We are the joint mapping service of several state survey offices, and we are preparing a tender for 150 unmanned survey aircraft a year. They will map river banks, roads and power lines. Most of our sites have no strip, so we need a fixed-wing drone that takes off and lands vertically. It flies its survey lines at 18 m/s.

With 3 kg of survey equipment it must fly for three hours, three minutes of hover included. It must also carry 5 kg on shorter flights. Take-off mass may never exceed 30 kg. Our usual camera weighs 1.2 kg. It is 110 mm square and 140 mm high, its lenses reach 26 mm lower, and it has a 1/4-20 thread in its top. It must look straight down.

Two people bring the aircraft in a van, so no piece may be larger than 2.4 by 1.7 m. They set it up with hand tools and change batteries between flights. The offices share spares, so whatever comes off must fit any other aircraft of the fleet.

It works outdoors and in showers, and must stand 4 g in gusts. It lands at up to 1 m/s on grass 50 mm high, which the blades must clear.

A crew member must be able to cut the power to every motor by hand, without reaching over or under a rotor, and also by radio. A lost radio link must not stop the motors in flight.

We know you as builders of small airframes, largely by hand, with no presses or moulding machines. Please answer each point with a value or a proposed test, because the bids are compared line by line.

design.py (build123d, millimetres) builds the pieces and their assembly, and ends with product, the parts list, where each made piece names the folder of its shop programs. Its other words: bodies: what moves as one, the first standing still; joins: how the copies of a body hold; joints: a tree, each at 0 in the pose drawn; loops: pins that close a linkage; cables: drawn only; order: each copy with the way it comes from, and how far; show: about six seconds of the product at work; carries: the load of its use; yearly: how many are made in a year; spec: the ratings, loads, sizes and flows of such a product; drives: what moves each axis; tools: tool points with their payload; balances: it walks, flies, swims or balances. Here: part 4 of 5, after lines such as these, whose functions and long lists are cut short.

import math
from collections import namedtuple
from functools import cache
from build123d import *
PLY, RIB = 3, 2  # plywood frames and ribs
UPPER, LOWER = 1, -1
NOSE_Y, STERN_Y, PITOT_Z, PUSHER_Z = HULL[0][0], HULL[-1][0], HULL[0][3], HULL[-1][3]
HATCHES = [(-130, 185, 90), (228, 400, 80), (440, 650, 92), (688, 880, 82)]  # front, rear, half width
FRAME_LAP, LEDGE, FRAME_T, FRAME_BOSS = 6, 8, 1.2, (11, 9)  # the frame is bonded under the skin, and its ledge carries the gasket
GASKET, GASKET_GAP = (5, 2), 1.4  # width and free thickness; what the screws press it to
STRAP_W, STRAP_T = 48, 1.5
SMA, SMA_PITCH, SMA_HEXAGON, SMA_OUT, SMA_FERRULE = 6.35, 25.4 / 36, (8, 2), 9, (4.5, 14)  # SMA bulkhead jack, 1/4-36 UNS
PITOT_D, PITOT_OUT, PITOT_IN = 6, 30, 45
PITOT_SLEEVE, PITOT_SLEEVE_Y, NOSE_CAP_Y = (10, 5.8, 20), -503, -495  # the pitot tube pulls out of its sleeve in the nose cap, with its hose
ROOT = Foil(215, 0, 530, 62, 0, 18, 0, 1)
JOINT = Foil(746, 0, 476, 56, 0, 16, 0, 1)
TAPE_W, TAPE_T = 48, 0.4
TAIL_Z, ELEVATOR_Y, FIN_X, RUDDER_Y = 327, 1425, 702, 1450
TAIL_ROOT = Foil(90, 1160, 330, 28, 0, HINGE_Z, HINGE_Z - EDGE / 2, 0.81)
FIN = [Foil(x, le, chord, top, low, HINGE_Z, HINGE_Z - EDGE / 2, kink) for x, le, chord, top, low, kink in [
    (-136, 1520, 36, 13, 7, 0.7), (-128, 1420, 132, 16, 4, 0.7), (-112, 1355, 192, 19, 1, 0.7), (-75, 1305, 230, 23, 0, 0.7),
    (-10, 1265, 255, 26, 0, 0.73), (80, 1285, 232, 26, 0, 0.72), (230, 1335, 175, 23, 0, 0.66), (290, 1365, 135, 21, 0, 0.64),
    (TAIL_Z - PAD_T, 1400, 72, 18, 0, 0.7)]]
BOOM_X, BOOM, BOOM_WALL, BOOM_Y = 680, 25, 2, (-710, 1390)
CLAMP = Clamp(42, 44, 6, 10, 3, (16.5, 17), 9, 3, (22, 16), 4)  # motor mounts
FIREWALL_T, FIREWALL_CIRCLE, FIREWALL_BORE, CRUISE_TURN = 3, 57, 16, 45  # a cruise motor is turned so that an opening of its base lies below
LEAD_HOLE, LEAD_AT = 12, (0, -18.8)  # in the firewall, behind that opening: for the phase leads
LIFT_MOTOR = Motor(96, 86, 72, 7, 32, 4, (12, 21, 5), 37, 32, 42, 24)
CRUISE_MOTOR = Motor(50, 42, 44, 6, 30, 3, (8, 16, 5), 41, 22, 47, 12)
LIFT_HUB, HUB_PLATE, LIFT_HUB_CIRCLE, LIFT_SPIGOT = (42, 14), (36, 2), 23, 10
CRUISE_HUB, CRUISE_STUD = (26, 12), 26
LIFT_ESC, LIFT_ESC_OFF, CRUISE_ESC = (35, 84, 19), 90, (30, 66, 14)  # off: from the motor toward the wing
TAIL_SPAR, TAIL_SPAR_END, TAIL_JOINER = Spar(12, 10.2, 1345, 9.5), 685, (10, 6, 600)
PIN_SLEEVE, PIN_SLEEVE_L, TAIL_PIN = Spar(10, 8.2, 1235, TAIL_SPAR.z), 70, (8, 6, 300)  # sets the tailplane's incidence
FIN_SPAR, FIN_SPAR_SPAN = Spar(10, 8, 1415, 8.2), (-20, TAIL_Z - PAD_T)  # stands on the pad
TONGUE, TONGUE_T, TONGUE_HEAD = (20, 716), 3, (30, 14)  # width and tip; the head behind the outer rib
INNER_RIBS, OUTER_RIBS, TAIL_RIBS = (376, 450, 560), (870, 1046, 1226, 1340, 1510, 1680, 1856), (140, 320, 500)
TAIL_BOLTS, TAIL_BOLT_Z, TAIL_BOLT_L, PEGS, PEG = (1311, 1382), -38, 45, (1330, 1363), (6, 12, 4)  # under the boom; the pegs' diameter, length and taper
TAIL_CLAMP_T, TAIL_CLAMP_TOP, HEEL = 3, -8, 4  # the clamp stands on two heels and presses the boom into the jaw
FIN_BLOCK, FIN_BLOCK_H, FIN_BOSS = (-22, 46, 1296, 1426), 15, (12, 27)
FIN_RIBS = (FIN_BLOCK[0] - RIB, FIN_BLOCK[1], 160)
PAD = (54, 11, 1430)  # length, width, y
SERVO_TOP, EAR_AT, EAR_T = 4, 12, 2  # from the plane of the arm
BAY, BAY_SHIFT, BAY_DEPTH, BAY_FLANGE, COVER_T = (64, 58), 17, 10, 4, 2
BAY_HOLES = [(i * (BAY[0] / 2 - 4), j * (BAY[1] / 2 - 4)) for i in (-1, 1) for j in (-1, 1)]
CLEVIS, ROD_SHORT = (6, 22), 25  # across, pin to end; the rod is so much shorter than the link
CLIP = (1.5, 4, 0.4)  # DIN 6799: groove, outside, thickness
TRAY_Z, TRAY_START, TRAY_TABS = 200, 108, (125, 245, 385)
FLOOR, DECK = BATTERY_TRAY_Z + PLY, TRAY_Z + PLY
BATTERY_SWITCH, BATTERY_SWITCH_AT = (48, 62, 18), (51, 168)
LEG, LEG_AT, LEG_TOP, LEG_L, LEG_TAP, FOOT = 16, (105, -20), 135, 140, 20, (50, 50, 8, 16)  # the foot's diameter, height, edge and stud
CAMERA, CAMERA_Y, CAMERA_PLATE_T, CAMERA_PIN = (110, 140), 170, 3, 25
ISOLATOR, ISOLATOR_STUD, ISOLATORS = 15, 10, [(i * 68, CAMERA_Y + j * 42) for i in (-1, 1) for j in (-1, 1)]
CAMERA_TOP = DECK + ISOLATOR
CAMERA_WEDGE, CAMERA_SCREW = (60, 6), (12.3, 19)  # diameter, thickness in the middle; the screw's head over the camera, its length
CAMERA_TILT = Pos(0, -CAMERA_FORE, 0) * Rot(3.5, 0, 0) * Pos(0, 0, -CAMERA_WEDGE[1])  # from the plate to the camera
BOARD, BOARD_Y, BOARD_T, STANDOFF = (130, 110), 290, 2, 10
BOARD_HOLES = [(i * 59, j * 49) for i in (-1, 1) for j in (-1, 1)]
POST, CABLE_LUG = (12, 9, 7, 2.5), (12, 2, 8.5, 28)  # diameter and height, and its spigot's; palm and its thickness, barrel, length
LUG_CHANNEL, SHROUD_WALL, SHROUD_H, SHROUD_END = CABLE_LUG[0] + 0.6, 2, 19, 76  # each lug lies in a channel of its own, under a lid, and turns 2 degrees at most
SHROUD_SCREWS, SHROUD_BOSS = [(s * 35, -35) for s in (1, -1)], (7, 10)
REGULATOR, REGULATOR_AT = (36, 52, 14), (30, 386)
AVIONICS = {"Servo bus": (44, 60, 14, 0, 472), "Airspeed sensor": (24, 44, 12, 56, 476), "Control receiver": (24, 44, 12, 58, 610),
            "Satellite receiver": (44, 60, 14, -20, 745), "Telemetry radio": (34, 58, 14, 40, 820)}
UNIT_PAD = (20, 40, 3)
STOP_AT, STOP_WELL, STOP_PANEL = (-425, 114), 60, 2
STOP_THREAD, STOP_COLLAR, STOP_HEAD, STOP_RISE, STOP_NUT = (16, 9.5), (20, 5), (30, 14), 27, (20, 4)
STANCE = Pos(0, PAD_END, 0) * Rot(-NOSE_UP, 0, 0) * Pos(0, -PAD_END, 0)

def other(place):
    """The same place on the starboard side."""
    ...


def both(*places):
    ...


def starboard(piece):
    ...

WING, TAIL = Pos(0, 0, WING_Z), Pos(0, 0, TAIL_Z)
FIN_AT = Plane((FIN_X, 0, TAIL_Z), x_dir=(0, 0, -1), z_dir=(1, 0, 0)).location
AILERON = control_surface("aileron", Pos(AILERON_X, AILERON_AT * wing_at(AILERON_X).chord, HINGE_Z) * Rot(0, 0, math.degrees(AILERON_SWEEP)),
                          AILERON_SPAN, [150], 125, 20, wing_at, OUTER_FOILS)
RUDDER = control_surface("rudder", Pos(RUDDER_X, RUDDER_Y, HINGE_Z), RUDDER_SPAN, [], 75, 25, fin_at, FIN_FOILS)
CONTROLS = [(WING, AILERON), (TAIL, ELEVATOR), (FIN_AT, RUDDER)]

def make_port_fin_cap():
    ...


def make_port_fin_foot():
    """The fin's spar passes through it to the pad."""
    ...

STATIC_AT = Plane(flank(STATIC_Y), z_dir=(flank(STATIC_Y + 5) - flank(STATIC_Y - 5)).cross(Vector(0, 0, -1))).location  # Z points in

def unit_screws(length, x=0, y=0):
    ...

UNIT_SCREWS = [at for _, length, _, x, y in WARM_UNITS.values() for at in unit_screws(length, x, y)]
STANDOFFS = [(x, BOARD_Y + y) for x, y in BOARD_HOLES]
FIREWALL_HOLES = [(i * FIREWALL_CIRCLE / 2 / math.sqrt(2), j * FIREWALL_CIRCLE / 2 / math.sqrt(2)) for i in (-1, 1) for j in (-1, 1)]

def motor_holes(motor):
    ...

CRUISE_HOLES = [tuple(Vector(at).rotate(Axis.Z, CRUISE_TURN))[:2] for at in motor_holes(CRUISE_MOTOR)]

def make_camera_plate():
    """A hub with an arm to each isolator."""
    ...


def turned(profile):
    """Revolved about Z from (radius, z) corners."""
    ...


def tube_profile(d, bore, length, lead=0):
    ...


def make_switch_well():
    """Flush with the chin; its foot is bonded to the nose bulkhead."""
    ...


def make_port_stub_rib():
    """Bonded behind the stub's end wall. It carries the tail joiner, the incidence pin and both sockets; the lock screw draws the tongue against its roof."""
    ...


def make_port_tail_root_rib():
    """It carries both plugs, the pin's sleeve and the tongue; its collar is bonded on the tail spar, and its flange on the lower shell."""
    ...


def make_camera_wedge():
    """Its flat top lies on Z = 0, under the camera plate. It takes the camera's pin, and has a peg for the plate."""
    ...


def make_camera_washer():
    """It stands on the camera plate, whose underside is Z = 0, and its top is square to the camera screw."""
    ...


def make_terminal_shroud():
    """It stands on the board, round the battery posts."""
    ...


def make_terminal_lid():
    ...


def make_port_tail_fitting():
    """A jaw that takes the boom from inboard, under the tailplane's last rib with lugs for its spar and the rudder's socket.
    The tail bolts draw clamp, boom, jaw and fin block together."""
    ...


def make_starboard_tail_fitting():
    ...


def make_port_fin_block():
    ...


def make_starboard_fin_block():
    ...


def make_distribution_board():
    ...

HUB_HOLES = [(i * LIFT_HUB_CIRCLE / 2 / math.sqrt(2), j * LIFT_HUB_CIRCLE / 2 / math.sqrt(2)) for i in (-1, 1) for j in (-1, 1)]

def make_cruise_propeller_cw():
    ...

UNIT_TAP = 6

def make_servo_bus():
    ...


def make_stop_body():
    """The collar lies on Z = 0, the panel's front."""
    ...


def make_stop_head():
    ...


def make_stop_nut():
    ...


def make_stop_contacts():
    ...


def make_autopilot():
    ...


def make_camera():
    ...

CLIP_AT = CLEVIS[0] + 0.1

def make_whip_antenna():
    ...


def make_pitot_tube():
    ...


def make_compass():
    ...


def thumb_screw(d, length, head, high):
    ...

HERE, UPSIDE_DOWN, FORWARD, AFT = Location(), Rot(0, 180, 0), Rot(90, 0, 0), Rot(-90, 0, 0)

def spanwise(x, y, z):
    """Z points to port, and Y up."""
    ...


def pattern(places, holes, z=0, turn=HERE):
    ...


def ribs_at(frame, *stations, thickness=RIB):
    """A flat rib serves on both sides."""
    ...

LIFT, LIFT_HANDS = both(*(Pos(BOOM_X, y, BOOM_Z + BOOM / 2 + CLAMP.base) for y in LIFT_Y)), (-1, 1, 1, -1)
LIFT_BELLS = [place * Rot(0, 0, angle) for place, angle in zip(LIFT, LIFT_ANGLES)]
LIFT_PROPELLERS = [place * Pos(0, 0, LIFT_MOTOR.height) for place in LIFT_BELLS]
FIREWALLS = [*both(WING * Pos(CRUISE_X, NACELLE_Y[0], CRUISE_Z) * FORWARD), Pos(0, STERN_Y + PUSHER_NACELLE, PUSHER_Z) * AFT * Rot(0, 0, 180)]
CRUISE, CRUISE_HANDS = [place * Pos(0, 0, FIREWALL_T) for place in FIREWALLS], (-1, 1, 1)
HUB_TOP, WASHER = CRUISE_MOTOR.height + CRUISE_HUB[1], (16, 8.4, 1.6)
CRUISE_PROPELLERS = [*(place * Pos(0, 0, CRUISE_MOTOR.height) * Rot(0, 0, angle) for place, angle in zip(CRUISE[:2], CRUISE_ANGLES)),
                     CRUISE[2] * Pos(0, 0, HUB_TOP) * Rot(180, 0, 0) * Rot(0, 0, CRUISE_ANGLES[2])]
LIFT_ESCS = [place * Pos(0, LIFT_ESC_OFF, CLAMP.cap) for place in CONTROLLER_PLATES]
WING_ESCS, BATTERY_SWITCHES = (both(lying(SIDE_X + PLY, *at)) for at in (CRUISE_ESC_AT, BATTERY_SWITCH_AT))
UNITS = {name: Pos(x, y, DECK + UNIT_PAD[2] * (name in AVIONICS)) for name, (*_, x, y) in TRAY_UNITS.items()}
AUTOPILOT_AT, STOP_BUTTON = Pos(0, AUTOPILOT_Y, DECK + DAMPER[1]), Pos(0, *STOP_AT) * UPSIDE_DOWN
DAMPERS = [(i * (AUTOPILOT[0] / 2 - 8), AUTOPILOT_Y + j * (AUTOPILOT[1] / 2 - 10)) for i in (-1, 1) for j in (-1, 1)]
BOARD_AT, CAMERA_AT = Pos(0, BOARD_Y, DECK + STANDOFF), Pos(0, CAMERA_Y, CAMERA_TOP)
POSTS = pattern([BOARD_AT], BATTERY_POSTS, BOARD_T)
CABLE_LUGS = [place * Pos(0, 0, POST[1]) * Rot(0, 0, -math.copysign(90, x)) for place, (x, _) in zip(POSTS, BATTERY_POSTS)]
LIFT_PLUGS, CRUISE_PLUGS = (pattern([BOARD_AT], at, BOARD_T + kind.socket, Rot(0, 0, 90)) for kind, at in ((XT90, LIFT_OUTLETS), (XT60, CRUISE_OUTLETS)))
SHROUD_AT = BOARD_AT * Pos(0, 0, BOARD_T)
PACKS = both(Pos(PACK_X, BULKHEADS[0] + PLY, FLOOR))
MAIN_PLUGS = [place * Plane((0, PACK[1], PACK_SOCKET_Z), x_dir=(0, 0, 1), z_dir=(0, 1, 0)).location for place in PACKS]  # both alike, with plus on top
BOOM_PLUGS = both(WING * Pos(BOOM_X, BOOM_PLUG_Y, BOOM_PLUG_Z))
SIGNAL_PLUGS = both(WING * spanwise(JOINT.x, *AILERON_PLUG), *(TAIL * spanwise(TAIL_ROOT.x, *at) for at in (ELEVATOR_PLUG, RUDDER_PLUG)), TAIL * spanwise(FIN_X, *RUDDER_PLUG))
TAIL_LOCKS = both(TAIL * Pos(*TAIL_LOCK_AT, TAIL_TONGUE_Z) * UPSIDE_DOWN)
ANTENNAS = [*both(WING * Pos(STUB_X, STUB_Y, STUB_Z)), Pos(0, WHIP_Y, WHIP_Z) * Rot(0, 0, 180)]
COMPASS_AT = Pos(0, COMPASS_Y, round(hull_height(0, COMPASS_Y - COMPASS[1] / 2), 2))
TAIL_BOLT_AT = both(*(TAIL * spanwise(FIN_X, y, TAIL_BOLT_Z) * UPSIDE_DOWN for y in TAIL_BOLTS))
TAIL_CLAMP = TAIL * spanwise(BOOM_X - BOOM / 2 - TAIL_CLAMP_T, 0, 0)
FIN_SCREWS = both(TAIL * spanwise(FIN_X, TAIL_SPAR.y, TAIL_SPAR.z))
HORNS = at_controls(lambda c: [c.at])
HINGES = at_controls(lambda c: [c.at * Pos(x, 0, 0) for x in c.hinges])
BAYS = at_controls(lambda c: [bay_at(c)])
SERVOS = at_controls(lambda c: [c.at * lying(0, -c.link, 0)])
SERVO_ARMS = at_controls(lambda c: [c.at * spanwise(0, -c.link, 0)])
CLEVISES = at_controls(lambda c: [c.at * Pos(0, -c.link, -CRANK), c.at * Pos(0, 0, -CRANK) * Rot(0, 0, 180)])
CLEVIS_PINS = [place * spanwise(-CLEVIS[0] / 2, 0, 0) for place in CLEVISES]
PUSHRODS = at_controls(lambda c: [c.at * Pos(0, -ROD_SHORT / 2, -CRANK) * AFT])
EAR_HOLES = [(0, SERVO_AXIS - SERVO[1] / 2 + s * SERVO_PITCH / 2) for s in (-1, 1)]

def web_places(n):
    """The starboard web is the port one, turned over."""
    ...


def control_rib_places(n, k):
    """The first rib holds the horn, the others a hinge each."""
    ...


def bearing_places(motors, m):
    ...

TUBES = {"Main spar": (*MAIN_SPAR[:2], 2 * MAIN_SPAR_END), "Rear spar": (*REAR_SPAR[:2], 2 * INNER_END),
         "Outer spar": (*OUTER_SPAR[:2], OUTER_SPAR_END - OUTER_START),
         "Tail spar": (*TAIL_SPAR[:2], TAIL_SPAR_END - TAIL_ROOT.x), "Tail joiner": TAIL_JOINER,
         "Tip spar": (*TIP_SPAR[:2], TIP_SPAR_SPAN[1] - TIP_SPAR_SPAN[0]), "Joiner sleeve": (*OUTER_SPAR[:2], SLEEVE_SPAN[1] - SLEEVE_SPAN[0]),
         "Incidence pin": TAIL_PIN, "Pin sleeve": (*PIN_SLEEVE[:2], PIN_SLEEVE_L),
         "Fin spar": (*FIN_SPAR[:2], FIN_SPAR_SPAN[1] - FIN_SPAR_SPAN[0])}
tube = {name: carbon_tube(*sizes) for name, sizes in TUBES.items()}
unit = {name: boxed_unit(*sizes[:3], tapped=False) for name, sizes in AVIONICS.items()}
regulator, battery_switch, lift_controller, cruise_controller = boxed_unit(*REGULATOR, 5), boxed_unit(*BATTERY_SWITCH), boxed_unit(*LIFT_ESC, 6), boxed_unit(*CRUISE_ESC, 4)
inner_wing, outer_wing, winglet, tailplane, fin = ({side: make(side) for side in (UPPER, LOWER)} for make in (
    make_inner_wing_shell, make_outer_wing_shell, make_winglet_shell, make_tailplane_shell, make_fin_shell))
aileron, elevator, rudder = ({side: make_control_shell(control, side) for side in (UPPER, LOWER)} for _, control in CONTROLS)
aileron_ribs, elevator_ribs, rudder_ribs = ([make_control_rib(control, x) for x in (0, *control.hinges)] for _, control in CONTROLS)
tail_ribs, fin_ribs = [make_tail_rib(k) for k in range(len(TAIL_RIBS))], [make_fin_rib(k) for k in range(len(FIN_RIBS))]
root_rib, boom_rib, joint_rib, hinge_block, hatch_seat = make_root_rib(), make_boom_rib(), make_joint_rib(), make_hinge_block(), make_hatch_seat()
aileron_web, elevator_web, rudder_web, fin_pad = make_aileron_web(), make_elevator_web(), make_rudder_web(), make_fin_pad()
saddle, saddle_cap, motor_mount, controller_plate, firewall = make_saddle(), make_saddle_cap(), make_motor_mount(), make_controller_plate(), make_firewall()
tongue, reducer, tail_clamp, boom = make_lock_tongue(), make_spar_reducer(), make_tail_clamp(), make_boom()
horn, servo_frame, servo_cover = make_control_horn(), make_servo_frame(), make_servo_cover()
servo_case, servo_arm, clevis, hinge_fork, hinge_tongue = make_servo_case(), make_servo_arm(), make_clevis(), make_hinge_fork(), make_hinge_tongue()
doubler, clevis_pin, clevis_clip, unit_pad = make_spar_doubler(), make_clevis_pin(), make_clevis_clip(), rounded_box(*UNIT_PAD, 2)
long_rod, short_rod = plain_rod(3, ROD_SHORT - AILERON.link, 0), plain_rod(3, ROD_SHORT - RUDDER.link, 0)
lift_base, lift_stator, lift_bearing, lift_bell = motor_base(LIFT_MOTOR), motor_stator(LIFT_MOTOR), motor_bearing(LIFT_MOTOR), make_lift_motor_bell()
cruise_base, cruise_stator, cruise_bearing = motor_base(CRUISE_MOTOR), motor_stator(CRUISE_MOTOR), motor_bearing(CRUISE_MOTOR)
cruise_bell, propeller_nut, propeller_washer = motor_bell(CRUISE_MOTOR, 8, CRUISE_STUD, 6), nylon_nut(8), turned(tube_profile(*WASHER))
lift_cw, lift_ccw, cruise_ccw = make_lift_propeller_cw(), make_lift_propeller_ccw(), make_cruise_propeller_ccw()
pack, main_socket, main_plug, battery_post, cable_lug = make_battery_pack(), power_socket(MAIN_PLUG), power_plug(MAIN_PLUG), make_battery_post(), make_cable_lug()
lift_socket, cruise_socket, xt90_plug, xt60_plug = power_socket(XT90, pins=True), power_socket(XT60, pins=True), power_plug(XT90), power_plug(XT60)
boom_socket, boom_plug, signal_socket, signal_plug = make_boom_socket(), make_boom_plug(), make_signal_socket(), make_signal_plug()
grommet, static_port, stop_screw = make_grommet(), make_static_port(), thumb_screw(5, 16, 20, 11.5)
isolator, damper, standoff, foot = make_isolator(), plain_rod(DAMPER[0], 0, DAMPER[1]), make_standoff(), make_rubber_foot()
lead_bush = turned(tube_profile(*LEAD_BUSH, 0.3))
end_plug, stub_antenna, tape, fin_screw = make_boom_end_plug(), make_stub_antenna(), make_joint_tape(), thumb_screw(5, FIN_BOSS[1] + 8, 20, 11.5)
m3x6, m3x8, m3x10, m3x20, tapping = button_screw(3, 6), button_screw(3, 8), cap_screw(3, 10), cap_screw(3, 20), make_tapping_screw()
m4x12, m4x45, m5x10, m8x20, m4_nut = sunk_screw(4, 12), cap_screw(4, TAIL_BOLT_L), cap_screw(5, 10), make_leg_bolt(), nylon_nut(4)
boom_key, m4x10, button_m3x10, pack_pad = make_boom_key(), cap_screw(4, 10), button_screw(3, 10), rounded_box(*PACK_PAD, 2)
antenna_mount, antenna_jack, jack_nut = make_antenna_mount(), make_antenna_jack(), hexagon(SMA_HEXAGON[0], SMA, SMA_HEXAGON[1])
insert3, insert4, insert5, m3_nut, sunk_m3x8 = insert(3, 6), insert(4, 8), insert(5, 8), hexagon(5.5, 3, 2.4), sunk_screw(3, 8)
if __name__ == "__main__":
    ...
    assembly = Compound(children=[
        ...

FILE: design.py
        *[place * lift_bearing for place in bearing_places(LIFT, LIFT_MOTOR)],  # Lift motor bearing
        *[place * lift_bell for place in LIFT_BELLS],  # Lift motor rotor
        *[place * lift_cw for place, hand in zip(LIFT_PROPELLERS, LIFT_HANDS) if hand < 0],  # Clockwise lift propeller
        *[place * lift_ccw for place, hand in zip(LIFT_PROPELLERS, LIFT_HANDS) if hand > 0],  # Anticlockwise lift propeller
        *[place * m3x20 for place in pattern(LIFT_PROPELLERS, HUB_HOLES, LIFT_HUB[1])],  # Propeller screw, thread lock

        *[place * firewall for place in FIREWALLS],  # Firewall
        *[place * lead_bush for place in pattern(FIREWALLS, [LEAD_AT])],  # Cable bush
        *[place * insert3 for place in pattern(FIREWALLS, FIREWALL_HOLES)],  # Nacelle insert
        *[place * m3x8 for place in pattern(FIREWALLS, FIREWALL_HOLES, FIREWALL_T)],  # Firewall screw, thread lock
        *[place * m3x8 for place in pattern(FIREWALLS, CRUISE_HOLES, 0, UPSIDE_DOWN)],  # Cruise motor screw, thread lock
        *[place * Rot(0, 0, CRUISE_TURN) * cruise_base for place in CRUISE],  # Cruise motor base
        *[place * Rot(0, 0, CRUISE_TURN) * cruise_stator for place in CRUISE],  # Cruise motor stator
        *[place * cruise_bearing for place in bearing_places(CRUISE, CRUISE_MOTOR)],  # Cruise motor bearing
        *[place * cruise_bell for place in CRUISE],  # Cruise motor rotor
        CRUISE_PROPELLERS[0] * make_cruise_propeller_cw(),  # Clockwise cruise propeller-1
        *[place * cruise_ccw for place in CRUISE_PROPELLERS[1:]],  # Anticlockwise cruise propeller
        *[place * Pos(0, 0, HUB_TOP) * propeller_washer for place in CRUISE],  # Propeller washer
        *[place * Pos(0, 0, HUB_TOP + WASHER[2]) * propeller_nut for place in CRUISE],  # Propeller nut

        TAIL * spanwise(-TAIL_JOINER[2] / 2, TAIL_SPAR.y, TAIL_SPAR.z) * tube["Tail joiner"],  # Tail joiner-1
        TAIL * spanwise(-TAIL_PIN[2] / 2, PIN_SLEEVE.y, PIN_SLEEVE.z) * tube["Incidence pin"],  # Incidence pin-1
        *[place * tube["Pin sleeve"] for place in both(TAIL * spanwise(TAIL_ROOT.x, PIN_SLEEVE.y, PIN_SLEEVE.z))],  # Pin sleeve
        TAIL * tailplane[UPPER],  # Port tailplane upper shell-1
        TAIL * starboard(tailplane[UPPER]),  # Starboard tailplane upper shell-1
        TAIL * tailplane[LOWER],  # Port tailplane lower shell-1
        TAIL * starboard(tailplane[LOWER]),  # Starboard tailplane lower shell-1
        *[place * tail_ribs[0] for place in ribs_at(TAIL, TAIL_RIBS[0])],  # Tailplane rib A
        *[place * tail_ribs[1] for place in ribs_at(TAIL, TAIL_RIBS[1])],  # Tailplane rib B
        *[place * tail_ribs[2] for place in ribs_at(TAIL, TAIL_RIBS[2])],  # Tailplane rib C
        *[place * tube["Tail spar"] for place in both(TAIL * spanwise(TAIL_ROOT.x, TAIL_SPAR.y, TAIL_SPAR.z))],  # Tail spar
        TAIL * make_port_stub_rib(),  # Port stub rib-1
        TAIL * starboard(make_port_stub_rib()),  # Starboard stub rib-1
        *[place * Pos(0, 0, -TONGUE_T) * insert4 for place in TAIL_LOCKS],  # Tail lock insert
        TAIL * make_port_tail_root_rib(),  # Port tail root rib-1
        TAIL * starboard(make_port_tail_root_rib()),  # Starboard tail root rib-1
        *[place * m4x10 for place in TAIL_LOCKS],  # Tail lock screw, nylon patch
        TAIL * make_port_tail_fitting(),  # Port tail fitting-1
        TAIL * make_starboard_tail_fitting(),  # Starboard tail fitting-1
        *[place * insert4 for place in TAIL_BOLT_AT],  # Tail bolt insert
        *[place * tail_clamp for place in (TAIL_CLAMP, TAIL * spanwise(BOOM / 2 - BOOM_X, 0, 0))],  # Tail clamp
        *[place * Pos(0, 0, FIN_X - BOOM_X + BOOM / 2 + TAIL_CLAMP_T) * m4x45 for place in TAIL_BOLT_AT],  # Tail bolt, nylon patch
        FIN_AT * fin[UPPER],  # Port fin outer shell-1
        other(FIN_AT) * starboard(fin[UPPER]),  # Starboard fin outer shell-1
        FIN_AT * fin[LOWER],  # Port fin inner shell-1
        other(FIN_AT) * starboard(fin[LOWER]),  # Starboard fin inner shell-1
        *[place * fin_ribs[0] for place in ribs_at(FIN_AT, FIN_RIBS[0])],  # Fin rib A
        *[place * fin_ribs[1] for place in ribs_at(FIN_AT, FIN_RIBS[1])],  # Fin rib B
        *[place * fin_ribs[2] for place in ribs_at(FIN_AT, FIN_RIBS[2])],  # Fin rib C
        FIN_AT * make_port_fin_cap(),  # Port fin cap-1
        other(FIN_AT) * starboard(make_port_fin_cap()),  # Starboard fin cap-1
        FIN_AT * make_port_fin_foot(),  # Port fin foot-1
        other(FIN_AT) * starboard(make_port_fin_foot()),  # Starboard fin foot-1
        FIN_AT * make_port_fin_block(),  # Port fin block-1
        other(FIN_AT) * make_starboard_fin_block(),  # Starboard fin block-1
        *[place * tube["Fin spar"] for place in both(FIN_AT * spanwise(FIN_SPAR_SPAN[0], FIN_SPAR.y, FIN_SPAR.z))],  # Fin spar
        *[place * fin_pad for place in both(Pos(FIN_X + FIN[-1].top / 2, PAD[2], 0))],  # Fin pad
        *[place * insert5 for place in FIN_SCREWS],  # Fin screw insert
        *[place * Pos(0, 0, FIN_BOSS[1]) * fin_screw for place in FIN_SCREWS],  # Fin thumb screw

        HORNS[0] * aileron[UPPER],  # Port aileron upper shell-1
        HORNS[3] * starboard(aileron[UPPER]),  # Starboard aileron upper shell-1
        HORNS[0] * aileron[LOWER],  # Port aileron lower shell-1
        HORNS[3] * starboard(aileron[LOWER]),  # Starboard aileron lower shell-1
        *[place * aileron_ribs[0] for place in control_rib_places(0, 0)],  # Aileron horn rib
        *[place * aileron_ribs[1] for place in control_rib_places(0, 1)],  # Aileron rib A
        *[place * aileron_ribs[2] for place in control_rib_places(0, 2)],  # Aileron rib B
        *[place * aileron_ribs[3] for place in control_rib_places(0, 3)],  # Aileron rib C
        *[place * aileron_web for place in web_places(0)],  # Aileron web
        HORNS[1] * elevator[UPPER],  # Port elevator upper shell-1
        HORNS[4] * starboard(elevator[UPPER]),  # Starboard elevator upper shell-1
        HORNS[1] * elevator[LOWER],  # Port elevator lower shell-1
        HORNS[4] * starboard(elevator[LOWER]),  # Starboard elevator lower shell-1
        *[place * elevator_ribs[0] for place in control_rib_places(1, 0)],  # Elevator horn rib
        *[place * elevator_ribs[1] for place in control_rib_places(1, 1)],  # Elevator rib A
        *[place * elevator_ribs[2] for place in control_rib_places(1, 2)],  # Elevator rib B
        *[place * elevator_ribs[3] for place in control_rib_places(1, 3)],  # Elevator rib C
        *[place * elevator_web for place in web_places(1)],  # Elevator web
        HORNS[2] * rudder[UPPER],  # Port rudder outer shell-1
        HORNS[5] * starboard(rudder[UPPER]),  # Starboard rudder outer shell-1
        HORNS[2] * rudder[LOWER],  # Port rudder inner shell-1
        HORNS[5] * starboard(rudder[LOWER]),  # Starboard rudder inner shell-1
        *[place * rudder_ribs[0] for place in control_rib_places(2, 0)],  # Rudder horn rib
        *[place * rudder_ribs[1] for place in control_rib_places(2, 1)],  # Rudder rib A
        *[place * rudder_ribs[2] for place in control_rib_places(2, 2)],  # Rudder rib B
        *[place * rudder_web for place in web_places(2)],  # Rudder web
        *[place * hinge_block for place in HINGES],  # Hinge block
        *[place * hinge_fork for place in HINGES],  # Hinge fork
        *[place * hinge_tongue for place in HINGES],  # Hinge tongue
        *[place * horn for place in HORNS],  # Control horn
        *[place * servo_frame for place in BAYS],  # Servo frame
        *[place * servo_cover for place in BAYS],  # Servo cover
        *[place * tapping for place in pattern(BAYS, BAY_HOLES, 0, UPSIDE_DOWN)],  # Cover screw
        *[place * servo_case for place in SERVOS],  # Servo case
        *[place * tapping for place in pattern(SERVOS, EAR_HOLES, -EAR_AT)],  # Servo screw
        *[place * servo_arm for place in SERVO_ARMS],  # Servo arm
        *[place * clevis for place in CLEVISES],  # Clevis
        *[place * clevis_pin for place in CLEVIS_PINS],  # Clevis pin
        *[place * Pos(0, 0, CLIP_AT) * Rot(0, 0, 90) * clevis_clip for place in CLEVIS_PINS],  # Clevis pin clip
        *[place * Pos(0, CLEVIS[1], 0) * AFT * m3_nut for place in CLEVISES],  # Pushrod lock nut
        *[place * long_rod for k, place in enumerate(PUSHRODS) if k % 3 < 2],  # Long pushrod
        *[place * short_rod for place in PUSHRODS[2::3]],  # Short pushrod

        *[place * pack for place in PACKS],  # Battery pack
        *[place * battery_switch for place in BATTERY_SWITCHES],  # Battery switch
        *[place * sunk_m3x8 for place in pattern(BATTERY_SWITCHES, unit_screws(BATTERY_SWITCH[1]), -PLY, UPSIDE_DOWN)],  # Battery switch screw, thread lock
        *[place * main_socket for place in MAIN_PLUGS],  # Main socket
        *[place * main_plug for place in MAIN_PLUGS],  # Main plug
        BOARD_AT * make_distribution_board(),  # Distribution board-1
        *[place * standoff for place in pattern([HERE], STANDOFFS, DECK)],  # Standoff
        *[place * m3x8 for place in pattern([HERE], STANDOFFS, TRAY_Z, UPSIDE_DOWN)],  # Standoff screw, thread lock
        *[place * m3x6 for place in pattern([BOARD_AT], BOARD_HOLES, BOARD_T)],  # Board screw, thread lock
        *[place * battery_post for place in POSTS],  # Battery post
        *[place * cable_lug for place in CABLE_LUGS],  # Cable lug
        *[place * Pos(0, 0, CABLE_LUG[1]) * m5x10 for place in CABLE_LUGS],  # Lug screw, nylon patch
        SHROUD_AT * make_terminal_shroud(),  # Terminal shroud-1
        SHROUD_AT * Pos(0, 0, SHROUD_H) * make_terminal_lid(),  # Terminal lid-1
        *[place * tapping for place in pattern([SHROUD_AT], SHROUD_SCREWS, SHROUD_H + COVER_T)],  # Terminal lid screw
        *[place * lift_socket for place in LIFT_PLUGS],  # Lift socket
        *[place * xt90_plug for place in LIFT_PLUGS],  # Lift plug
        *[place * cruise_socket for place in CRUISE_PLUGS],  # Cruise socket
        *[place * xt60_plug for place in CRUISE_PLUGS],  # Cruise plug
        *[place * lift_controller for place in LIFT_ESCS],  # Lift controller
        *[place * sunk_m3x8 for place in pattern(LIFT_ESCS, unit_screws(LIFT_ESC[1]), -CLAMP.cap, UPSIDE_DOWN)],  # Lift controller screw, thread lock
        *[place * cruise_controller for place in (*WING_ESCS, UNITS["Pusher"])],  # Cruise controller
        *[place * sunk_m3x8 for place in pattern(WING_ESCS, unit_screws(CRUISE_ESC[1]), -PLY, UPSIDE_DOWN)],  # Cruise controller screw, thread lock
        *[UNITS[f"{side} regulator"] * regulator for side in ("Port", "Starboard")],  # Regulator
        UNITS["Servo bus"] * make_servo_bus(),  # Servo bus-1
        HERE * make_switch_well(),  # Switch well-1
        STOP_BUTTON * make_stop_body(),  # Emergency stop button body-1
        STOP_BUTTON * make_stop_head(),  # Emergency stop button head-1
        STOP_BUTTON * make_stop_nut(),  # Emergency stop button nut-1
        STOP_BUTTON * make_stop_contacts(),  # Emergency stop button contacts-1
        UNITS["Control receiver"] * unit["Control receiver"],  # Control receiver-1
        UNITS["Satellite receiver"] * unit["Satellite receiver"],  # Satellite receiver-1
        UNITS["Telemetry radio"] * unit["Telemetry radio"],  # Telemetry radio-1
        *[UNITS[name] * Pos(0, 0, -UNIT_PAD[2]) * unit_pad for name in AVIONICS],  # Unit pad
        *[place * m3x8 for place in pattern([HERE], UNIT_SCREWS, TRAY_Z, UPSIDE_DOWN)],  # Unit screw, thread lock
        UNITS["Airspeed sensor"] * unit["Airspeed sensor"],  # Airspeed sensor-1
        AUTOPILOT_AT * make_autopilot(),  # Autopilot-1
        *[place * damper for place in pattern([HERE], DAMPERS, DECK)],  # Gel damper
        Pos(0, NOSE_Y + PITOT_IN, PITOT_Z) * FORWARD * make_pitot_tube(),  # Pitot tube-1
        Pos(0, PITOT_SLEEVE_Y, PITOT_Z) * AFT * turned(tube_profile(*PITOT_SLEEVE)),  # Pitot sleeve-1
        *[place * static_port for place in both(STATIC_AT)],  # Static port
        COMPASS_AT * make_compass(),  # Compass-1
        *[place * antenna_mount for place in ANTENNAS],  # Antenna mount
        *[place * antenna_jack for place in ANTENNAS],  # Antenna jack
        *[place * jack_nut for place in ANTENNAS],  # Antenna jack nut
        ANTENNAS[2] * make_whip_antenna(),  # Whip antenna-1
        *[place * stub_antenna for place in ANTENNAS[:2]],  # Satellite antenna
        *[place * boom_socket for place in BOOM_PLUGS],  # Boom socket
        *[place * boom_plug for place in BOOM_PLUGS],  # Boom connector
        *[place * signal_socket for place in SIGNAL_PLUGS],  # Signal socket
        *[place * signal_plug for place in SIGNAL_PLUGS],  # Signal plug
        *[place * isolator for place in pattern([HERE], ISOLATORS, DECK)],  # Camera isolator
        CAMERA_AT * make_camera_plate(),  # Camera plate-1
        *[place * m4_nut for place in pattern([HERE], ISOLATORS, TRAY_Z, UPSIDE_DOWN) + pattern([HERE], ISOLATORS, CAMERA_TOP + CAMERA_PLATE_T)],  # Isolator nut
        CAMERA_AT * make_camera_wedge(),  # Camera wedge-1
        CAMERA_AT * make_camera_washer(),  # Camera washer-1
        CAMERA_AT * CAMERA_TILT * make_camera(),  # Survey camera-1
        CAMERA_AT * CAMERA_TILT * Pos(0, 0, CAMERA_SCREW[0]) * thumb_screw(6.35, CAMERA_SCREW[1], 20, 8),  # Camera screw-1
    ])
    assembly.move(STANCE)


# ================================================================ the product
SIDES = ("Port", "Starboard")
BLUE, WHITE, BLACK, ANODISED = "#a9c8ea paint", "white plastic", "black plastic", "black anodised"
ALUMINIUM, HARD_ALUMINIUM = "aluminium 6061-T6", "aluminium 7075-T6"
SANDWICH = "fabric"
COARSE = {3: 0.5, 4: 0.7, 5: 0.8, 8: 1.25}
HATCH_NAMES = ("Battery hatch", "Power hatch", "Autopilot hatch", "Radio hatch")
STRAP_NAMES = ("Front battery hatch strap", "Rear battery hatch strap", "Power hatch strap", "Autopilot hatch strap", "Radio hatch strap")
BULKHEAD_NAMES = ("Nose bulkhead", "Battery bulkhead", "Wing bulkhead", "Tail bulkhead", "Cone bulkhead")
LOCKED, PATCHED = ", thread lock", ", nylon patch"  # the second for bolts that are undone in the field


def handed(*names):
    return [f"{side} {name}" for name in names for side in SIDES]


def shells(*surfaces):
    """Of each surface the curved shell, then the flat one."""
    halves = {"fin": ("outer", "inner"), "rudder": ("outer", "inner"), "winglet": ("inner", "outer")}
    return [f"{surface} {half} shell" for surface in surfaces for half in halves.get(surface.split()[-1], ("upper", "lower"))]


def lettered(name, stations):
    return [f"{name} {letter}" for letter, _ in zip("ABCDEFG", stations)]


def made(material, finish, *names):
    return {name: {"folder": name.lower().replace(" ", "_"), "material": material, "finish": finish} for name in names}


def bought(name, material, finish, grams, **more):
    return {"bought": name, "material": material, "finish": finish, "grams": grams, **more}


def thread(male, d, start, end, pitch=None):
    return {"male": male, "d": d, "pitch": pitch or COARSE[d], "from": list(start), "to": list(end)}


def tapped(d, holes, z0, z1):
    return [thread(False, d, (x, y, z0), (x, y, z1)) for x, y in holes]


def motor_parts(kind, name, m, grams, rotor_threads):
    return {f"{kind} motor base": bought(name, "aluminium", ANODISED, grams[0], threads=tapped(m.thread, motor_holes(m), 0, m.base_t)),
            f"{kind} motor stator": bought(name, "steel", "copper", grams[1]), f"{kind} motor bearing": bought(name, "steel", "steel", grams[2]),
            f"{kind} motor rotor": bought(name, "steel", "blackened steel", grams[3], threads=rotor_threads)}


SERVO_NAME = "digital wing servo 15 mm, 7.4 V, 20 kg cm, steel gears 300:1, magnetic encoder"
STOP_NAME = "emergency stop button 16 mm, 30 mm head, twist release, 2 NC"
CARBON, WRAPPED = 1.55e-3, ", roll-wrapped, half of its plies at 45 degrees"  # grams a mm3; the main spar takes the booms' moments in torsion
SMA_THREAD = [thread(False, SMA, (0, 0, SMA_HEXAGON[1] + 0.5), (0, 0, SMA_OUT + 1), SMA_PITCH)]
HINGE_NAME = "pin hinge 4.5 x 40, nylon with steel pin"
INNER_RIB_NAMES, OUTER_RIB_NAMES = lettered("Inner rib", INNER_RIBS), lettered("Outer rib", OUTER_RIBS)
TAIL_RIB_NAMES, FIN_RIB_NAMES = lettered("Tailplane rib", TAIL_RIBS), lettered("Fin rib", FIN_RIBS)
CONTROL_RIB_NAMES = [[f"{control.name.capitalize()} horn rib", *lettered(f"{control.name.capitalize()} rib", control.hinges)] for _, control in CONTROLS]
PIECES = {
    **made(SANDWICH, BLUE, *handed("fuselage half", *shells("inner wing", "outer wing", "winglet", "aileron", "fin", "rudder")), *HATCH_NAMES),
    **made(SANDWICH, "white paint", *handed(*shells("tailplane", "elevator"))),
    **made("plywood", "plywood", *BULKHEAD_NAMES, *handed("side plate"), "Battery tray", "Battery roof", "Equipment tray", "Spar doubler",
           "Root rib", *INNER_RIB_NAMES, "Boom rib", "Joint rib", *OUTER_RIB_NAMES, *TAIL_RIB_NAMES, *FIN_RIB_NAMES, "Aileron web", "Elevator web", "Rudder web"),
    **made("PA12", BLUE, "Nose cap", *handed("wing tip", "winglet cap", "fin cap", "fin foot"), "Antenna mount", "Hatch seat"),
    **made("PA12", BLACK, "Wing nacelle", "Tail nacelle", *handed("tail fitting"), "Boom key", "Grommet", "Terminal shroud", "Terminal lid"),
    **made("PA12", WHITE, *handed("fin block", "lock block", "stub rib", "tail root rib"), *(f"{name} frame" for name in HATCH_NAMES),
           *(name for names in CONTROL_RIB_NAMES for name in names), "Hinge block", "Servo frame", "Servo cover", "Leg socket", "Pack stop", "Spar reducer", "Camera wedge", "Camera washer"),
    **made("PA12", "yellow plastic", "Switch well"),
    **made(ALUMINIUM, "aluminium", "Main post", "Rear post", "Spar bush", "Mouth bush", "Wing dowel", "Lock tongue", "Saddle"),
    **made(ALUMINIUM, ANODISED, "Leg", "Motor mount", "Firewall", "Camera plate", "Control horn", "Tail clamp"),
    **made(HARD_ALUMINIUM, "aluminium", "Wing joiner", "Saddle cap"), **made(HARD_ALUMINIUM, ANODISED, "Controller plate"),
    **made("rubber EPDM", "black rubber", "Fin pad"),
    **made("FR4", "green", "Distribution board"),
    **{name: bought(f"carbon tube {d} x {bore} x {length}{WRAPPED * (name == 'Main spar')}", "carbon fibre", BLACK, round(CARBON * math.pi / 4 * (d * d - bore * bore) * length))
       for name, (d, bore, length) in TUBES.items()},
    # 140 N at the front rotor gives 110 N m and 85 MPa at the front saddle, and bends the overhang by 14 mm
    **{name: bought(f"square carbon tube {BOOM} x {BOOM} x {BOOM_WALL}, {BOOM_Y[1] - BOOM_Y[0]} long, cut to order with three slots", "carbon fibre", "#3c414c plastic",
                    round(CARBON * 4 * (BOOM - BOOM_WALL) * BOOM_WALL * (BOOM_Y[1] - BOOM_Y[0]))) for name in handed("boom")},
    # the straps back up the hatch screws
    **{name: bought(f"hook-and-loop strap {STRAP_W} mm with self-adhesive end pads", "nylon", BLACK, 14, flexible=True) for name in STRAP_NAMES},

    **{f"{name} gasket": bought(f"self-adhesive closed-cell EPDM sponge strip {GASKET[0]} x {GASKET[1]}, {length} long", "foam", BLACK, round(length / 400, 1))
       for name, length in zip(HATCH_NAMES, (2 * (rear - front) + 4 * half - 8 * LEDGE + 4 * GASKET[0] for front, rear, half in HATCHES))},
    **{name: bought(f"self-adhesive vinyl gap tape {TAPE_W} mm", "PVC", BLACK, 12, flexible=True) for name in handed("joint tape")},
    **motor_parts("Lift", "brushless outrunner motor 8620, 140 rpm/V, 44.4 V, 1300 W lasting and 75 A for a minute, sensorless", LIFT_MOTOR, (70, 270, 6, 170),
                  tapped(3, HUB_HOLES, LIFT_MOTOR.height, LIFT_MOTOR.height - 7)),
    **motor_parts("Cruise", "brushless outrunner motor 4225, 180 rpm/V, 44.4 V 1000 W, sensorless", CRUISE_MOTOR, (28, 140, 4, 105),
                  [thread(True, 8, (0, 0, HUB_TOP - 2), (0, 0, CRUISE_MOTOR.height + CRUISE_STUD))]),
    **{f"{hand} lift propeller": bought(f"carbon propeller 28 x 9.2 inch, {hand.lower()}", "carbon fibre", "#4a5060 plastic", 100) for hand in ("Clockwise", "Anticlockwise")},
    **{f"{hand} cruise propeller": bought(f"carbon propeller 17 x 10 inch, {hand.lower()}", "carbon fibre", "#4a5060 plastic", 50) for hand in ("Clockwise", "Anticlockwise")},
    "Servo case": bought(SERVO_NAME, "aluminium", BLACK, 37), "Servo arm": bought(SERVO_NAME, "aluminium", BLACK, 3),
    "Hinge fork": bought(HINGE_NAME, "nylon", WHITE, 0.4), "Hinge tongue": bought(HINGE_NAME, "nylon", WHITE, 0.3),
    "Clevis": bought("clevis M3 for a 2 mm pin", "aluminium", "aluminium", 1.2, threads=[thread(False, 3, (0, CLEVIS[1], 0), (0, 10.5, 0))]),
    "Clevis pin": bought("clevis pin 2 x 7.5, grooved for an E-clip", "stainless steel", "steel", 0.2), "Clevis pin clip": {"bought": f"DIN6799 {CLIP[0]}"},
    "Long pushrod": {"bought": f"ROD M3x{AILERON.link - ROD_SHORT}"}, "Short pushrod": {"bought": f"ROD M3x{RUDDER.link - ROD_SHORT}"},
    "Battery pack": bought("cased semi-solid lithium-ion battery pack 12S 44.4 V 27 Ah, 135 A lasting and 270 A for seconds, with protection board, thermistor, 250 A fuse and handles",
                           "lithium cells", "dark grey plastic", 4000),
    **{name: bought("self-adhesive foam pad 100 x 30 x 6", "foam", BLACK, 3) for name in ("Pack pad", "Roof pad")},
    "Pack stop screw": bought("knurled thumb screw M5 x 16, with collar, head 20 x 11.5, nylon patch", "stainless steel", "steel", 14, threads=[thread(True, 5, (0, 0, 0), (0, 0, -16))]),
    "Main socket": bought("anti-spark battery socket, 2 poles, 200 A, 300 A for seconds", "PA6", "yellow plastic", 16),
    "Main plug": bought("anti-spark battery plug, 2 poles, 200 A, 300 A for seconds", "PA6", "yellow plastic", 16),
    "Battery switch": bought("solid-state battery switch 60 V 200 A, 300 A for seconds, latching: set and reset only by coded commands, it keeps its state with no signal; "
                             "with soft start, stop loop and a live tap fused 10 A", "aluminium", BLACK, 95, threads=tapped(3, unit_screws(BATTERY_SWITCH[1]), 0, UNIT_TAP)),
    "Battery post": bought("solder-in terminal post M5, 250 A", "brass", "nickel", 5, threads=tapped(5, [(0, 0)], POST[1], -POST[3])),
    "Cable lug": bought("crimp cable lug M5, 16 mm2", "copper", "nickel", 7),
    "Lift socket": bought("board socket XT90, 2 poles 90 A", "PA6", "yellow plastic", 8), "Lift plug": bought("cable plug XT90, 2 poles 90 A", "PA6", "yellow plastic", 7),
    "Cruise socket": bought("board socket XT60, 2 poles 30 A", "PA6", "yellow plastic", 4), "Cruise plug": bought("cable plug XT60, 2 poles 30 A", "PA6", "yellow plastic", 3),
    "Boom socket": bought("sealed blind-mate panel socket, 4 poles 90 A and 4 signal poles, its insert floats 0.6 mm", "PA6", BLACK, 45),
    "Boom connector": bought("sealed blind-mate plug, 4 poles 90 A and 4 signal poles", "PA6", BLACK, 35),
    "Signal socket": bought("blind-mate socket, 3 poles 5 A, its insert floats 0.6 mm", "PA6", BLACK, 2), "Signal plug": bought("blind-mate plug, 3 poles 5 A", "PA6", BLACK, 2),
    "Lift controller": bought("sealed brushless speed controller 12S 80 A, 120 A peak, with its own capacitors", "aluminium", BLACK, 95,
                              threads=tapped(3, unit_screws(LIFT_ESC[1]), 0, UNIT_TAP)),
    "Cruise controller": bought("brushless speed controller 12S 40 A, 60 A peak", "aluminium", BLACK, 50, threads=tapped(3, unit_screws(CRUISE_ESC[1]), 0, UNIT_TAP)),
    "Regulator": bought("voltage regulator 60 V in, 7.4 V 20 A and 5 V 5 A out, fused", "aluminium", BLACK, 55, threads=tapped(3, unit_screws(REGULATOR[1]), 0, UNIT_TAP)),
    "Servo bus": bought("servo power distributor 7.4 V, two inputs of 20 A, eight outputs fused 4 A each", "ABS", BLACK, 40),
    "Emergency stop button body": bought(STOP_NAME, "PA6", BLACK, 5, threads=[thread(True, STOP_THREAD[0], (0, 0, -STOP_THREAD[1]), (0, 0, -0.5), 1)]),
    "Emergency stop button nut": bought(STOP_NAME, "PA6", "grey plastic", 1.5, threads=[thread(False, STOP_THREAD[0], (0, 0, -STOP_PANEL - STOP_NUT[1]), (0, 0, -STOP_PANEL), 1)]),
    "Emergency stop button head": bought(STOP_NAME, "PA6", "red plastic", 6), "Emergency stop button contacts": bought(STOP_NAME, "PA6", "grey plastic", 5),
    "Unit pad": bought("self-adhesive hook-and-loop pad 20 x 40, both halves", "nylon", BLACK, 1),
    "Control receiver": bought("radio control receiver 2.4 GHz with built-in antennas, 5 V; sends nothing when the link is lost", "ABS", BLACK, 16),
    "Satellite receiver": bought("RTK satellite receiver for two antennas, 5 V", "aluminium", BLACK, 45),
    "Telemetry radio": bought("telemetry radio 900 MHz 1 W, 5 V", "aluminium", BLACK, 40),
    "Airspeed sensor": bought("differential airspeed sensor, 5 V, with one total and two static barbs", "ABS", BLACK, 12),
    "Autopilot": bought("flight controller board in its case, two inertial units and barometer, two supply inputs, 5 V 3 W, 14 outputs", "ABS", "orange plastic", 75),
    "Gel damper": bought("self-adhesive gel damper 12 x 5", "silicone", "grey rubber", 0.6),
    "Pitot tube": bought("pitot tube 6 x 75", "aluminium", "aluminium", 5), "Static port": bought("flush static port 6 x 16, flanged", "aluminium", "aluminium", 1),
    "Pitot sleeve": bought("rubber tube 10 x 5.8 x 20", "rubber EPDM", "black rubber", 1.2),
    "Compass": bought("compass module, 5 V", "ABS", BLACK, 18),
    "Whip antenna": bought("whip antenna 900 MHz, SMA", "TPE", BLACK, 18, threads=SMA_THREAD),
    "Satellite antenna": bought("helical satellite antenna, SMA", "ABS", BLACK, 15, threads=SMA_THREAD),
    "Antenna jack": bought("sealed SMA bulkhead jack 1/4-36, crimped on its coax", "brass", "nickel", 3, threads=[thread(True, SMA, (0, 0, -1), (0, 0, SMA_OUT), SMA_PITCH)]),
    "Antenna jack nut": bought("panel nut 1/4-36, 8 across flats", "brass", "nickel", 0.5, threads=[thread(False, SMA, (0, 0, 0), (0, 0, SMA_HEXAGON[1]), SMA_PITCH)]),
    "Survey camera": bought("five-lens oblique survey camera, 7.4 V 12 W", "aluminium", "dark grey paint", 1200, threads=[thread(False, 6.35, (0, 0, 0), (0, 0, -8), 1.27)]),
    "Camera screw": bought("camera thumb screw 1/4-20 UNC x 3/4, nylon patch", "stainless steel", "steel", 14, threads=[thread(True, 6.35, (0, 0, 0), (0, 0, -CAMERA_SCREW[1]), 1.27)]),
    # the camera rides at 34 Hz, under the rotors' 63 to 117 Hz
    "Camera isolator": bought("waisted rubber buffer mount 15 x 15 M4, two studs 10 mm, 40 Shore A, 15 N/mm", "rubber", "black rubber", 7,
                              threads=[thread(True, 4, (0, 0, z), (0, 0, z + s * ISOLATOR_STUD)) for z, s in ((0, -1), (ISOLATOR, 1))]),
    "Standoff": bought(f"hexagon standoff M3 x {STANDOFF}, female-female, 5.5 across flats, brass", "brass", "brass", 1.6, threads=tapped(3, [(0, 0)], 0, STANDOFF)),
    "Cable bush": bought("nylon cable bush 12 x 10 x 3", "nylon", BLACK, 0.1),
    "Rubber foot": bought("cellular rubber buffer 50 x 50, stud M8 x 16 with nylon patch, 1 kN at 25 mm", "rubber", "black rubber", 65,
                          threads=[thread(True, 8, (0, 0, 0), (0, 0, FOOT[3]))]),
    "Boom end plug": bought("tube end plug for tube 25 x 25 x 1-2.5", "LDPE", BLACK, 3),
    "Fin thumb screw": bought("knurled thumb screw M5 x 35, black nylon head, nylon patch", "stainless steel", BLACK, 8, threads=[thread(True, 5, (0, 0, 0), (0, 0, -FIN_BOSS[1] - 8))]),
    **{name + LOCKED: {"bought": size} for size, names in {
        "ISO7380 M3x6": ("Board screw",), "ISO4762 M3x10": ("Clamp screw",), "ISO4762 M3x20": ("Propeller screw",),
        "ISO7380 M3x8": ("Firewall screw", "Cruise motor screw", "Standoff screw", "Unit screw"), "ISO10642 M3x8": ("Lift controller screw", "Cruise controller screw", "Battery switch screw"),
        "ISO10642 M4x12": ("Saddle screw", "Lift motor screw")}.items() for name in names},
    **{name: {"bought": size} for name, size in {
        "Lock bolt" + PATCHED: "ISO4762 M5x10", "Lug screw" + PATCHED: "ISO4762 M5x10", "Tail bolt" + PATCHED: f"ISO4762 M4x{TAIL_BOLT_L}", "Leg bolt" + PATCHED: "ISO4017 M8x20",
        "Isolator nut": "ISO10511 M4", "Cover screw": "TAPPING 2.2x6.5", "Servo screw": "TAPPING 2.2x6.5", "Terminal lid screw": "TAPPING 2.2x6.5",
        "Tail lock screw" + PATCHED: "ISO4762 M4x10", "Tail lock insert": "INSERT M4x8", "Saddle cap screw" + PATCHED: "ISO7380 M3x10",
        "Hatch screw" + PATCHED: "ISO10642 M4x12", "Hatch insert": "INSERT M4x8",
        "Nacelle insert": "INSERT M3x6", "Tail bolt insert": "INSERT M4x8", "Fin screw insert": "INSERT M5x8", "Lock insert": "INSERT M5x8", "Pack stop insert": "INSERT M5x8",
        "Pushrod lock nut": "ISO4032 M3", "Propeller washer": "ISO7089 M8", "Propeller nut": "ISO7040 M8"}.items()},
}


def one(name, k=0):
    return f"{name}-{k + 1}"


def lot(name, k, count):
    """The k-th set of so many copies."""
    return [one(name, k * count + i) for i in range(count)]


def screws(name, k, count):
    return lot(name + LOCKED, k, count)


def point(place, local=(0, 0, 0)):
    return (place * Pos(local)).position


def way(place, local=(0, 0, 1)):
    return point(place, local) - place.position


def standing(at):
    """Where a point of the aircraft lies as it stands on the floor."""
    return [round(v, 3) for v in point(STANCE, tuple(at))]


def heading(run):
    return [round(v, 6) for v in way(STANCE, tuple(run))]


def put(copies, source=None, travel=40, path=None, **more):
    moves = {"path": list(map(heading, path))} if path else {"from": heading(source), "travel": travel} if source is not None else {}
    return {"put": [copies] if isinstance(copies, str) else copies, **moves, **more}


def group(name, *steps):
    return {"group": name, "steps": list(steps)}


def joined(kind, copy, *others):
    return [[copy, mate, kind] for mate in others]


def closed(curved, flat, *ribs):
    """Two shells are bonded to each other and to what lies between them."""
    return [*joined("glue", curved, flat, *ribs), *joined("glue", flat, *ribs)]


UP, DOWN, AHEAD, ASTERN = (0, 0, 1), (0, 0, -1), (0, -1, 0), (0, 1, 0)
bodies, joins, joints, loops, drives = {"airframe": []}, [], [], [], []


def hinge(name, on, moves, place, axis=(0, 0, 1), **more):
    return {"name": name, "type": "hinge", "on": on, "moves": moves, "at": standing(point(place)), "axis": heading(way(place, axis)), **more}


def motor_unit(kind, k):
    return [one(f"{kind} motor base", k), one(f"{kind} motor stator", k), *lot(f"{kind} motor bearing", k, 2), one(f"{kind} motor rotor", k)]


def propeller(kind, hands, k):
    return one(f"{'Clockwise' if hands[k] < 0 else 'Anticlockwise'} {kind} propeller", hands[:k].count(hands[k]))


LIFT_NAMES = [f"{side.lower()} {end} lift rotor" for side in SIDES for end in ("front", "rear")]
CRUISE_NAMES = ["port cruise propeller", "starboard cruise propeller", "pusher propeller"]
CONTROL_NAMES = [f"{side.lower()} {control.name}" for side in SIDES for _, control in CONTROLS]
# A lift rotor gives 70 N at 3,750 rpm and 2.3 N m in hover, and 135 N at its limit of 5,200 rpm.
for k, name in enumerate(LIFT_NAMES):
    bodies[name] = [one("Lift motor rotor", k), propeller("lift", LIFT_HANDS, k), *screws("Propeller screw", k, 4)]
    joints.append(hinge(name, "airframe", name, LIFT_PROPELLERS[k]))
    drives.append({"joint": name, "by": [one("Lift motor stator", k), one("Lift motor rotor", k)], "rated": 2.4, "peak": 5, "speed": 5200 * 6})
for k, name in enumerate(CRUISE_NAMES):
    bodies[name] = [one("Cruise motor rotor", k), propeller("cruise", CRUISE_HANDS, k), one("Propeller washer", k), one("Propeller nut", k)]
    joints.append(hinge(name, "airframe", name, CRUISE_PROPELLERS[k]))
    drives.append({"joint": name, "by": [one("Cruise motor stator", k), one("Cruise motor rotor", k)], "rated": 0.6, "peak": 1.2, "speed": 7000 * 6})


def control_steps(k, curved, flat):
    """Lists the bodies, joints and joins of a control surface. Gives its bench work, the steps in the open flat shell, and those once the curved shell is on."""
    side, n = divmod(k, 3)
    name, control, place = CONTROL_NAMES[k], CONTROLS[n][1], HORNS[k]
    halves, ribs, web = list(map(one, shells(name.capitalize()))), [one(rib_, side) for rib_ in CONTROL_RIB_NAMES[n]], one(f"{control.name.capitalize()} web", side)
    horn_, case, arm, frame = (one(piece, k) for piece in ("Control horn", "Servo case", "Servo arm", "Servo frame"))
    first = side * len(HINGES) // 2 + sum(len(c.hinges) for _, c in CONTROLS[:n])
    forks, tongues, blocks = ([one(f"Hinge {piece}", first + i) for i in range(len(control.hinges))] for piece in ("fork", "tongue", "block"))
    pushrod = one("Short pushrod", side) if control is RUDDER else one("Long pushrod", 2 * side + n)
    clevises, pins, clips, nuts = (lot(piece, k, 2) for piece in ("Clevis", "Clevis pin", "Clevis pin clip", "Pushrod lock nut"))
    throw = [-control.throw, control.throw]
    bodies.update({name: [*halves, *ribs, horn_, *tongues], f"{name} servo arm": [arm], f"{name} pushrod": [pushrod, *clevises, *pins, *clips, *nuts]})
    joints.extend([hinge(f"{name} servo", "airframe", f"{name} servo arm", place * Pos(0, -control.link, 0), (1, 0, 0), range=throw),
                   hinge(f"{name} pushrod", f"{name} servo arm", f"{name} pushrod", CLEVISES[2 * k], (1, 0, 0)),
                   hinge(name, "airframe", name, place, (1, 0, 0))])
    loops.append({"between": [f"{name} pushrod", name], "at": standing(point(CLEVISES[2 * k + 1])), "axis": heading(way(place, (1, 0, 0)))})
    drives.append({"joint": f"{name} servo", "by": [case, arm], "rated": 0.7, "peak": 2, "speed": 400})
    joins.extend([*closed(*halves, *ribs), *joined("glue", flat, frame, web, *blocks), *joined("glue", web, curved, *blocks),
                  *([*pair, "glue"] for pair in (*zip(ribs, (horn_, *tongues)), *zip(blocks, forks))), *([clip, pin, "snap"] for clip, pin in zip(clips, pins))])
    over, under, ahead, astern = (way(place, local) for local in (UP, DOWN, AHEAD, ASTERN))
    return ([group(name, put(halves[1]), put(ribs, over), put(halves[0], over), put(horn_, under), *(put(list(pair), ahead) for pair in zip(forks, tongues))),
             group(f"{name} web", put(web), put(blocks, ahead)),
             group(f"{name} servo", put(one("Servo cover", k)), put([case, arm], way(place)), put(lot("Servo screw", k, 2), way(SERVOS[k]), 15)),
             group(f"{name} pushrod", put(pushrod), *(put(ends[i], (ahead, astern)[i], 20) for ends in (nuts, clevises) for i in (0, 1)))],
            [put(frame, over), put(f"@{name} web", over, 60)],
            [put(f"@{name}", astern, 120), put(f"@{name} servo", under), put(lot("Cover screw", k, 4), under, 15),
             put(f"@{name} pushrod", under), *(put(pins[i], way(CLEVIS_PINS[2 * k + i], DOWN), 12) for i in (0, 1)), put(clips, under, 8)])


def antenna_steps(k):
    """The jack comes on its coax, which is fed in ahead of it; the antenna screws on from outside."""
    mount = one("Antenna mount", k)
    return [group(mount, put(mount), put(one("Antenna jack", k), DOWN, 20), put(one("Antenna jack nut", k), UP, 15)), put(f"@{mount}", UP),
            put(one("Satellite antenna", k) if k < 2 else one("Whip antenna"), UP)]


def sideways(s):
    """A side's name, and the ways out and in."""
    return SIDES[s], (1 - 2 * s, 0, 0), (2 * s - 1, 0, 0)


def fuselage_steps(s):
    """Lists the joins of a fuselage half and of the frame's side, and gives the half's bench work."""
    side, _, inward = sideways(s)
    half, stub_rib, port, doublers = one(f"{side} fuselage half"), one(f"{side} stub rib"), one("Static port", s), lot("Spar doubler", s, 2)
    joins.extend([
        *joined("glue", half, *map(one, (*BULKHEAD_NAMES, "Nose cap", "Tail nacelle", "Compass", "Switch well")), *HATCH_FRAMES, one("Antenna mount", 2), port, stub_rib, one("Root rib", 2 * s)),
        *joined("glue", half, *map(one, STRAP_NAMES)),  # hook pads are stuck on, and the straps' ends close on them by hand
        *joined("glue", one(f"{side} side plate"), *map(one, (*BULKHEAD_NAMES[:3], "Battery tray", "Battery roof", "Equipment tray", "Main spar", "Rear spar", "Leg socket")), doublers[0]),
        *joined("glue", one("Battery pack", s), one("Main socket", s)), *joined("glue", one("Battery roof"), one("Roof pad", s)),  # the pack's maker pots its socket in
        *joined("glue", stub_rib, one("Tail joiner"), one("Incidence pin"), *lot("Signal socket", s, 4)[1:3]), *joined("glue", *doublers), *joined("glue", one("Main spar"), *doublers),
        *joined("glue", one("Leg socket"), one("Leg bolt" + PATCHED, s)),
        *joined("press", stub_rib, one("Tail lock insert", s)), *joined("press", one("Leg socket"), one("Pack stop insert", s)),  # knurled inserts, set with heat
        *joined("press", one("Main plug", s), one("Main socket", s))])  # held by its sprung contacts and pulled by hand
    return [group(stub_rib, put(stub_rib), put(one("Tail lock insert", s), DOWN, 20)), group(half, put(half), put(f"@{stub_rib}", inward, 120), put(port, inward, 180))]


def inner_wing_steps(s):
    """Ribs, nacelle and posts are threaded on the spars and bonded in a jig that holds thrust line and saddle seats; then the shells close over them."""
    side, out, inward = sideways(s)
    (upper, lower), lock_block, nacelle, sleeve, socket = map(one, shells(f"{side} inner wing")), one(f"{side} lock block"), *(one(name, s) for name in ("Wing nacelle", "Joiner sleeve", "Boom socket"))
    roots, ribs, boom_ribs, joint = lot("Root rib", s, 2), [one(name, s) for name in INNER_RIB_NAMES], lot("Boom rib", s, 2), one("Joint rib", 2 * s)
    posts, bushes, aileron_socket = [one("Main post", s), one("Rear post", s)], [one("Spar bush", s), one("Mouth bush", s)], one("Signal socket", 4 * s)
    joins.extend([
        *closed(upper, lower, roots[1], *ribs, *boom_ribs, joint), *joined("glue", *roots), *joined("glue", upper, one("Antenna mount", s)), *joined("glue", lower, nacelle),
        *joined("glue", one("Main spar"), *roots, *ribs, *boom_ribs, nacelle, posts[0], *bushes), *joined("glue", one("Rear spar"), *roots, *ribs, *boom_ribs, posts[1]),
        *(join for rib_ in boom_ribs for join in joined("glue", rib_, *posts, socket)), *joined("glue", sleeve, *bushes), *joined("glue", lock_block, joint, bushes[1], lower),
        *joined("glue", joint, aileron_socket), *joined("press", lock_block, one("Lock insert", s))])  # a knurled insert, set with heat
    threaded = [roots[0], roots[1], ribs[0], nacelle, ribs[1:], boom_ribs[0], posts, boom_ribs[1]]
    return [group(f"{side} joiner bushes", put(sleeve), put(bushes[0], inward), put(bushes[1], out)), group(lock_block, put(lock_block), put(one("Lock insert", s), DOWN, 20)),
            *(put(copies, out, JOINT.x - ROOT.x + 20) for copies in threaded), put(socket, UP, 60), put(f"@{side} joiner bushes", out, 220), put(joint, out), put(f"@{lock_block}", DOWN),
            put(lower, DOWN, 80), put(upper, UP, 100), put([aileron_socket, *lot("Signal socket", s, 4)[1:3]], out), *antenna_steps(s),
            put(lot("Saddle", s, 2), UP), put(screws("Saddle screw", s, 4), UP)]


def boom_steps(s):
    side, lifts = SIDES[s], (2 * s, 2 * s + 1)
    boom_, fittings, end_plugs = one(f"{side} boom"), [one("Boom connector", s), *lot("Grommet", s, 2)], lot("Boom end plug", s, 2)
    joins.extend([*joined("glue", boom_, *fittings, one("Boom key", s)), *joined("press", boom_, *end_plugs),  # the end plugs' ribs are not drawn
                  *joined("clamp", boom_, *lot("Saddle cap", s, 2), *lot("Controller plate", s, 2), one("Tail clamp", s))])  # M3 at 0.5 N m, tail bolts at 0.8
    return [*(group(f"{LIFT_NAMES[k]} motor", put(one("Motor mount", k)), put(motor_unit("Lift", k), UP), put(screws("Lift motor screw", k, 4), DOWN)) for k in lifts),
            *(group(f"{LIFT_NAMES[k]} controller", put(one("Controller plate", k)), put(one("Lift controller", k), DOWN), put(screws("Lift controller screw", k, 2), UP, 15)) for k in lifts),
            group(boom_, put(boom_), put(fittings, DOWN), put(one("Boom key", s), UP),
                  *(step for k in lifts for step in (put(f"@{LIFT_NAMES[k]} motor", UP), put(f"@{LIFT_NAMES[k]} controller", DOWN), put(screws("Clamp screw", k, 4), DOWN, 20))),
                  put(end_plugs[0], AHEAD), put(end_plugs[1], ASTERN)),
            put(f"@{boom_}", UP, 100), put(lot("Saddle cap", s, 2), UP), put(lot("Saddle cap screw" + PATCHED, s, 8), UP, 20)]


def tailplane_steps(s):
    side, out, inward = sideways(s)
    (upper, lower), root, fitting, ribs = map(one, shells(f"{side} tailplane")), one(f"{side} tail root rib"), one(f"{side} tail fitting"), [one(name, s) for name in TAIL_RIB_NAMES]
    spar, sleeve, fin_insert, plugs, socket = one("Tail spar", s), one("Pin sleeve", s), one("Fin screw insert", s), lot("Signal plug", s, 4)[1:3], one("Signal socket", 4 * s + 3)
    bench, opened, shut = control_steps(3 * s + 1, upper, lower)
    joins.extend([*closed(upper, lower, root, *ribs, fitting), *joined("glue", spar, root, *ribs, fitting), *joined("glue", root, sleeve, *plugs), *joined("glue", ribs[0], sleeve),
                  *joined("glue", fitting, socket), *joined("press", fitting, fin_insert)])  # a knurled insert, set with heat
    return [*bench, group(fitting, put(fitting), put([fin_insert, socket], out, 25)),
            group(f"{side} tail ribs", put(spar), put(ribs, out, TAIL_SPAR_END - TAIL_ROOT.x), put(root, inward), put([sleeve, *plugs], inward, 90)),
            group(f"{side} tailplane", put(lower), put(f"@{side} tail ribs", UP), put(f"@{fitting}", out, 60), *opened, put(upper, UP), *shut),
            put(f"@{side} tailplane", path=[[260 * out[0], 0, 0], [0, 0, 250]]), put(one("Tail lock screw" + PATCHED, s), DOWN)]


def fin_steps(s):
    side, out, inward = sideways(s)
    (outer, inner), ribs = map(one, shells(f"{side} fin")), [one(name, s) for name in FIN_RIB_NAMES]
    block_, cap, foot_ = (one(f"{side} fin {name}") for name in ("block", "cap", "foot"))
    spar, pad, plug, inserts = one("Fin spar", s), one("Fin pad", s), one("Signal plug", 4 * s + 3), lot("Tail bolt insert", s, 2)
    bench, opened, shut = control_steps(3 * s + 2, outer, inner)
    joins.extend([*closed(outer, inner, *ribs, cap, foot_), *joined("glue", block_, spar, plug, *ribs[:2]), *joined("glue", spar, *ribs[1:], foot_), *joined("glue", foot_, pad),
                  *joined("press", block_, *inserts)])  # knurled inserts, set with heat
    return [*bench, group(block_, put(block_), put(spar, DOWN, 90), put([plug, *inserts], inward), put(ribs[0], UP), put(ribs[1:], DOWN, 300), put(foot_, DOWN, 90), put(pad, DOWN, 10)),
            group(f"{side} fin", put(inner), put(cap, out), put(f"@{block_}", out), *opened, put(outer, out), *shut),
            put(f"@{side} fin", out, 60), put(one("Fin thumb screw", s), out, 50), put(one("Tail clamp", s), inward), put(lot("Tail bolt" + PATCHED, s, 2), inward, 60)]
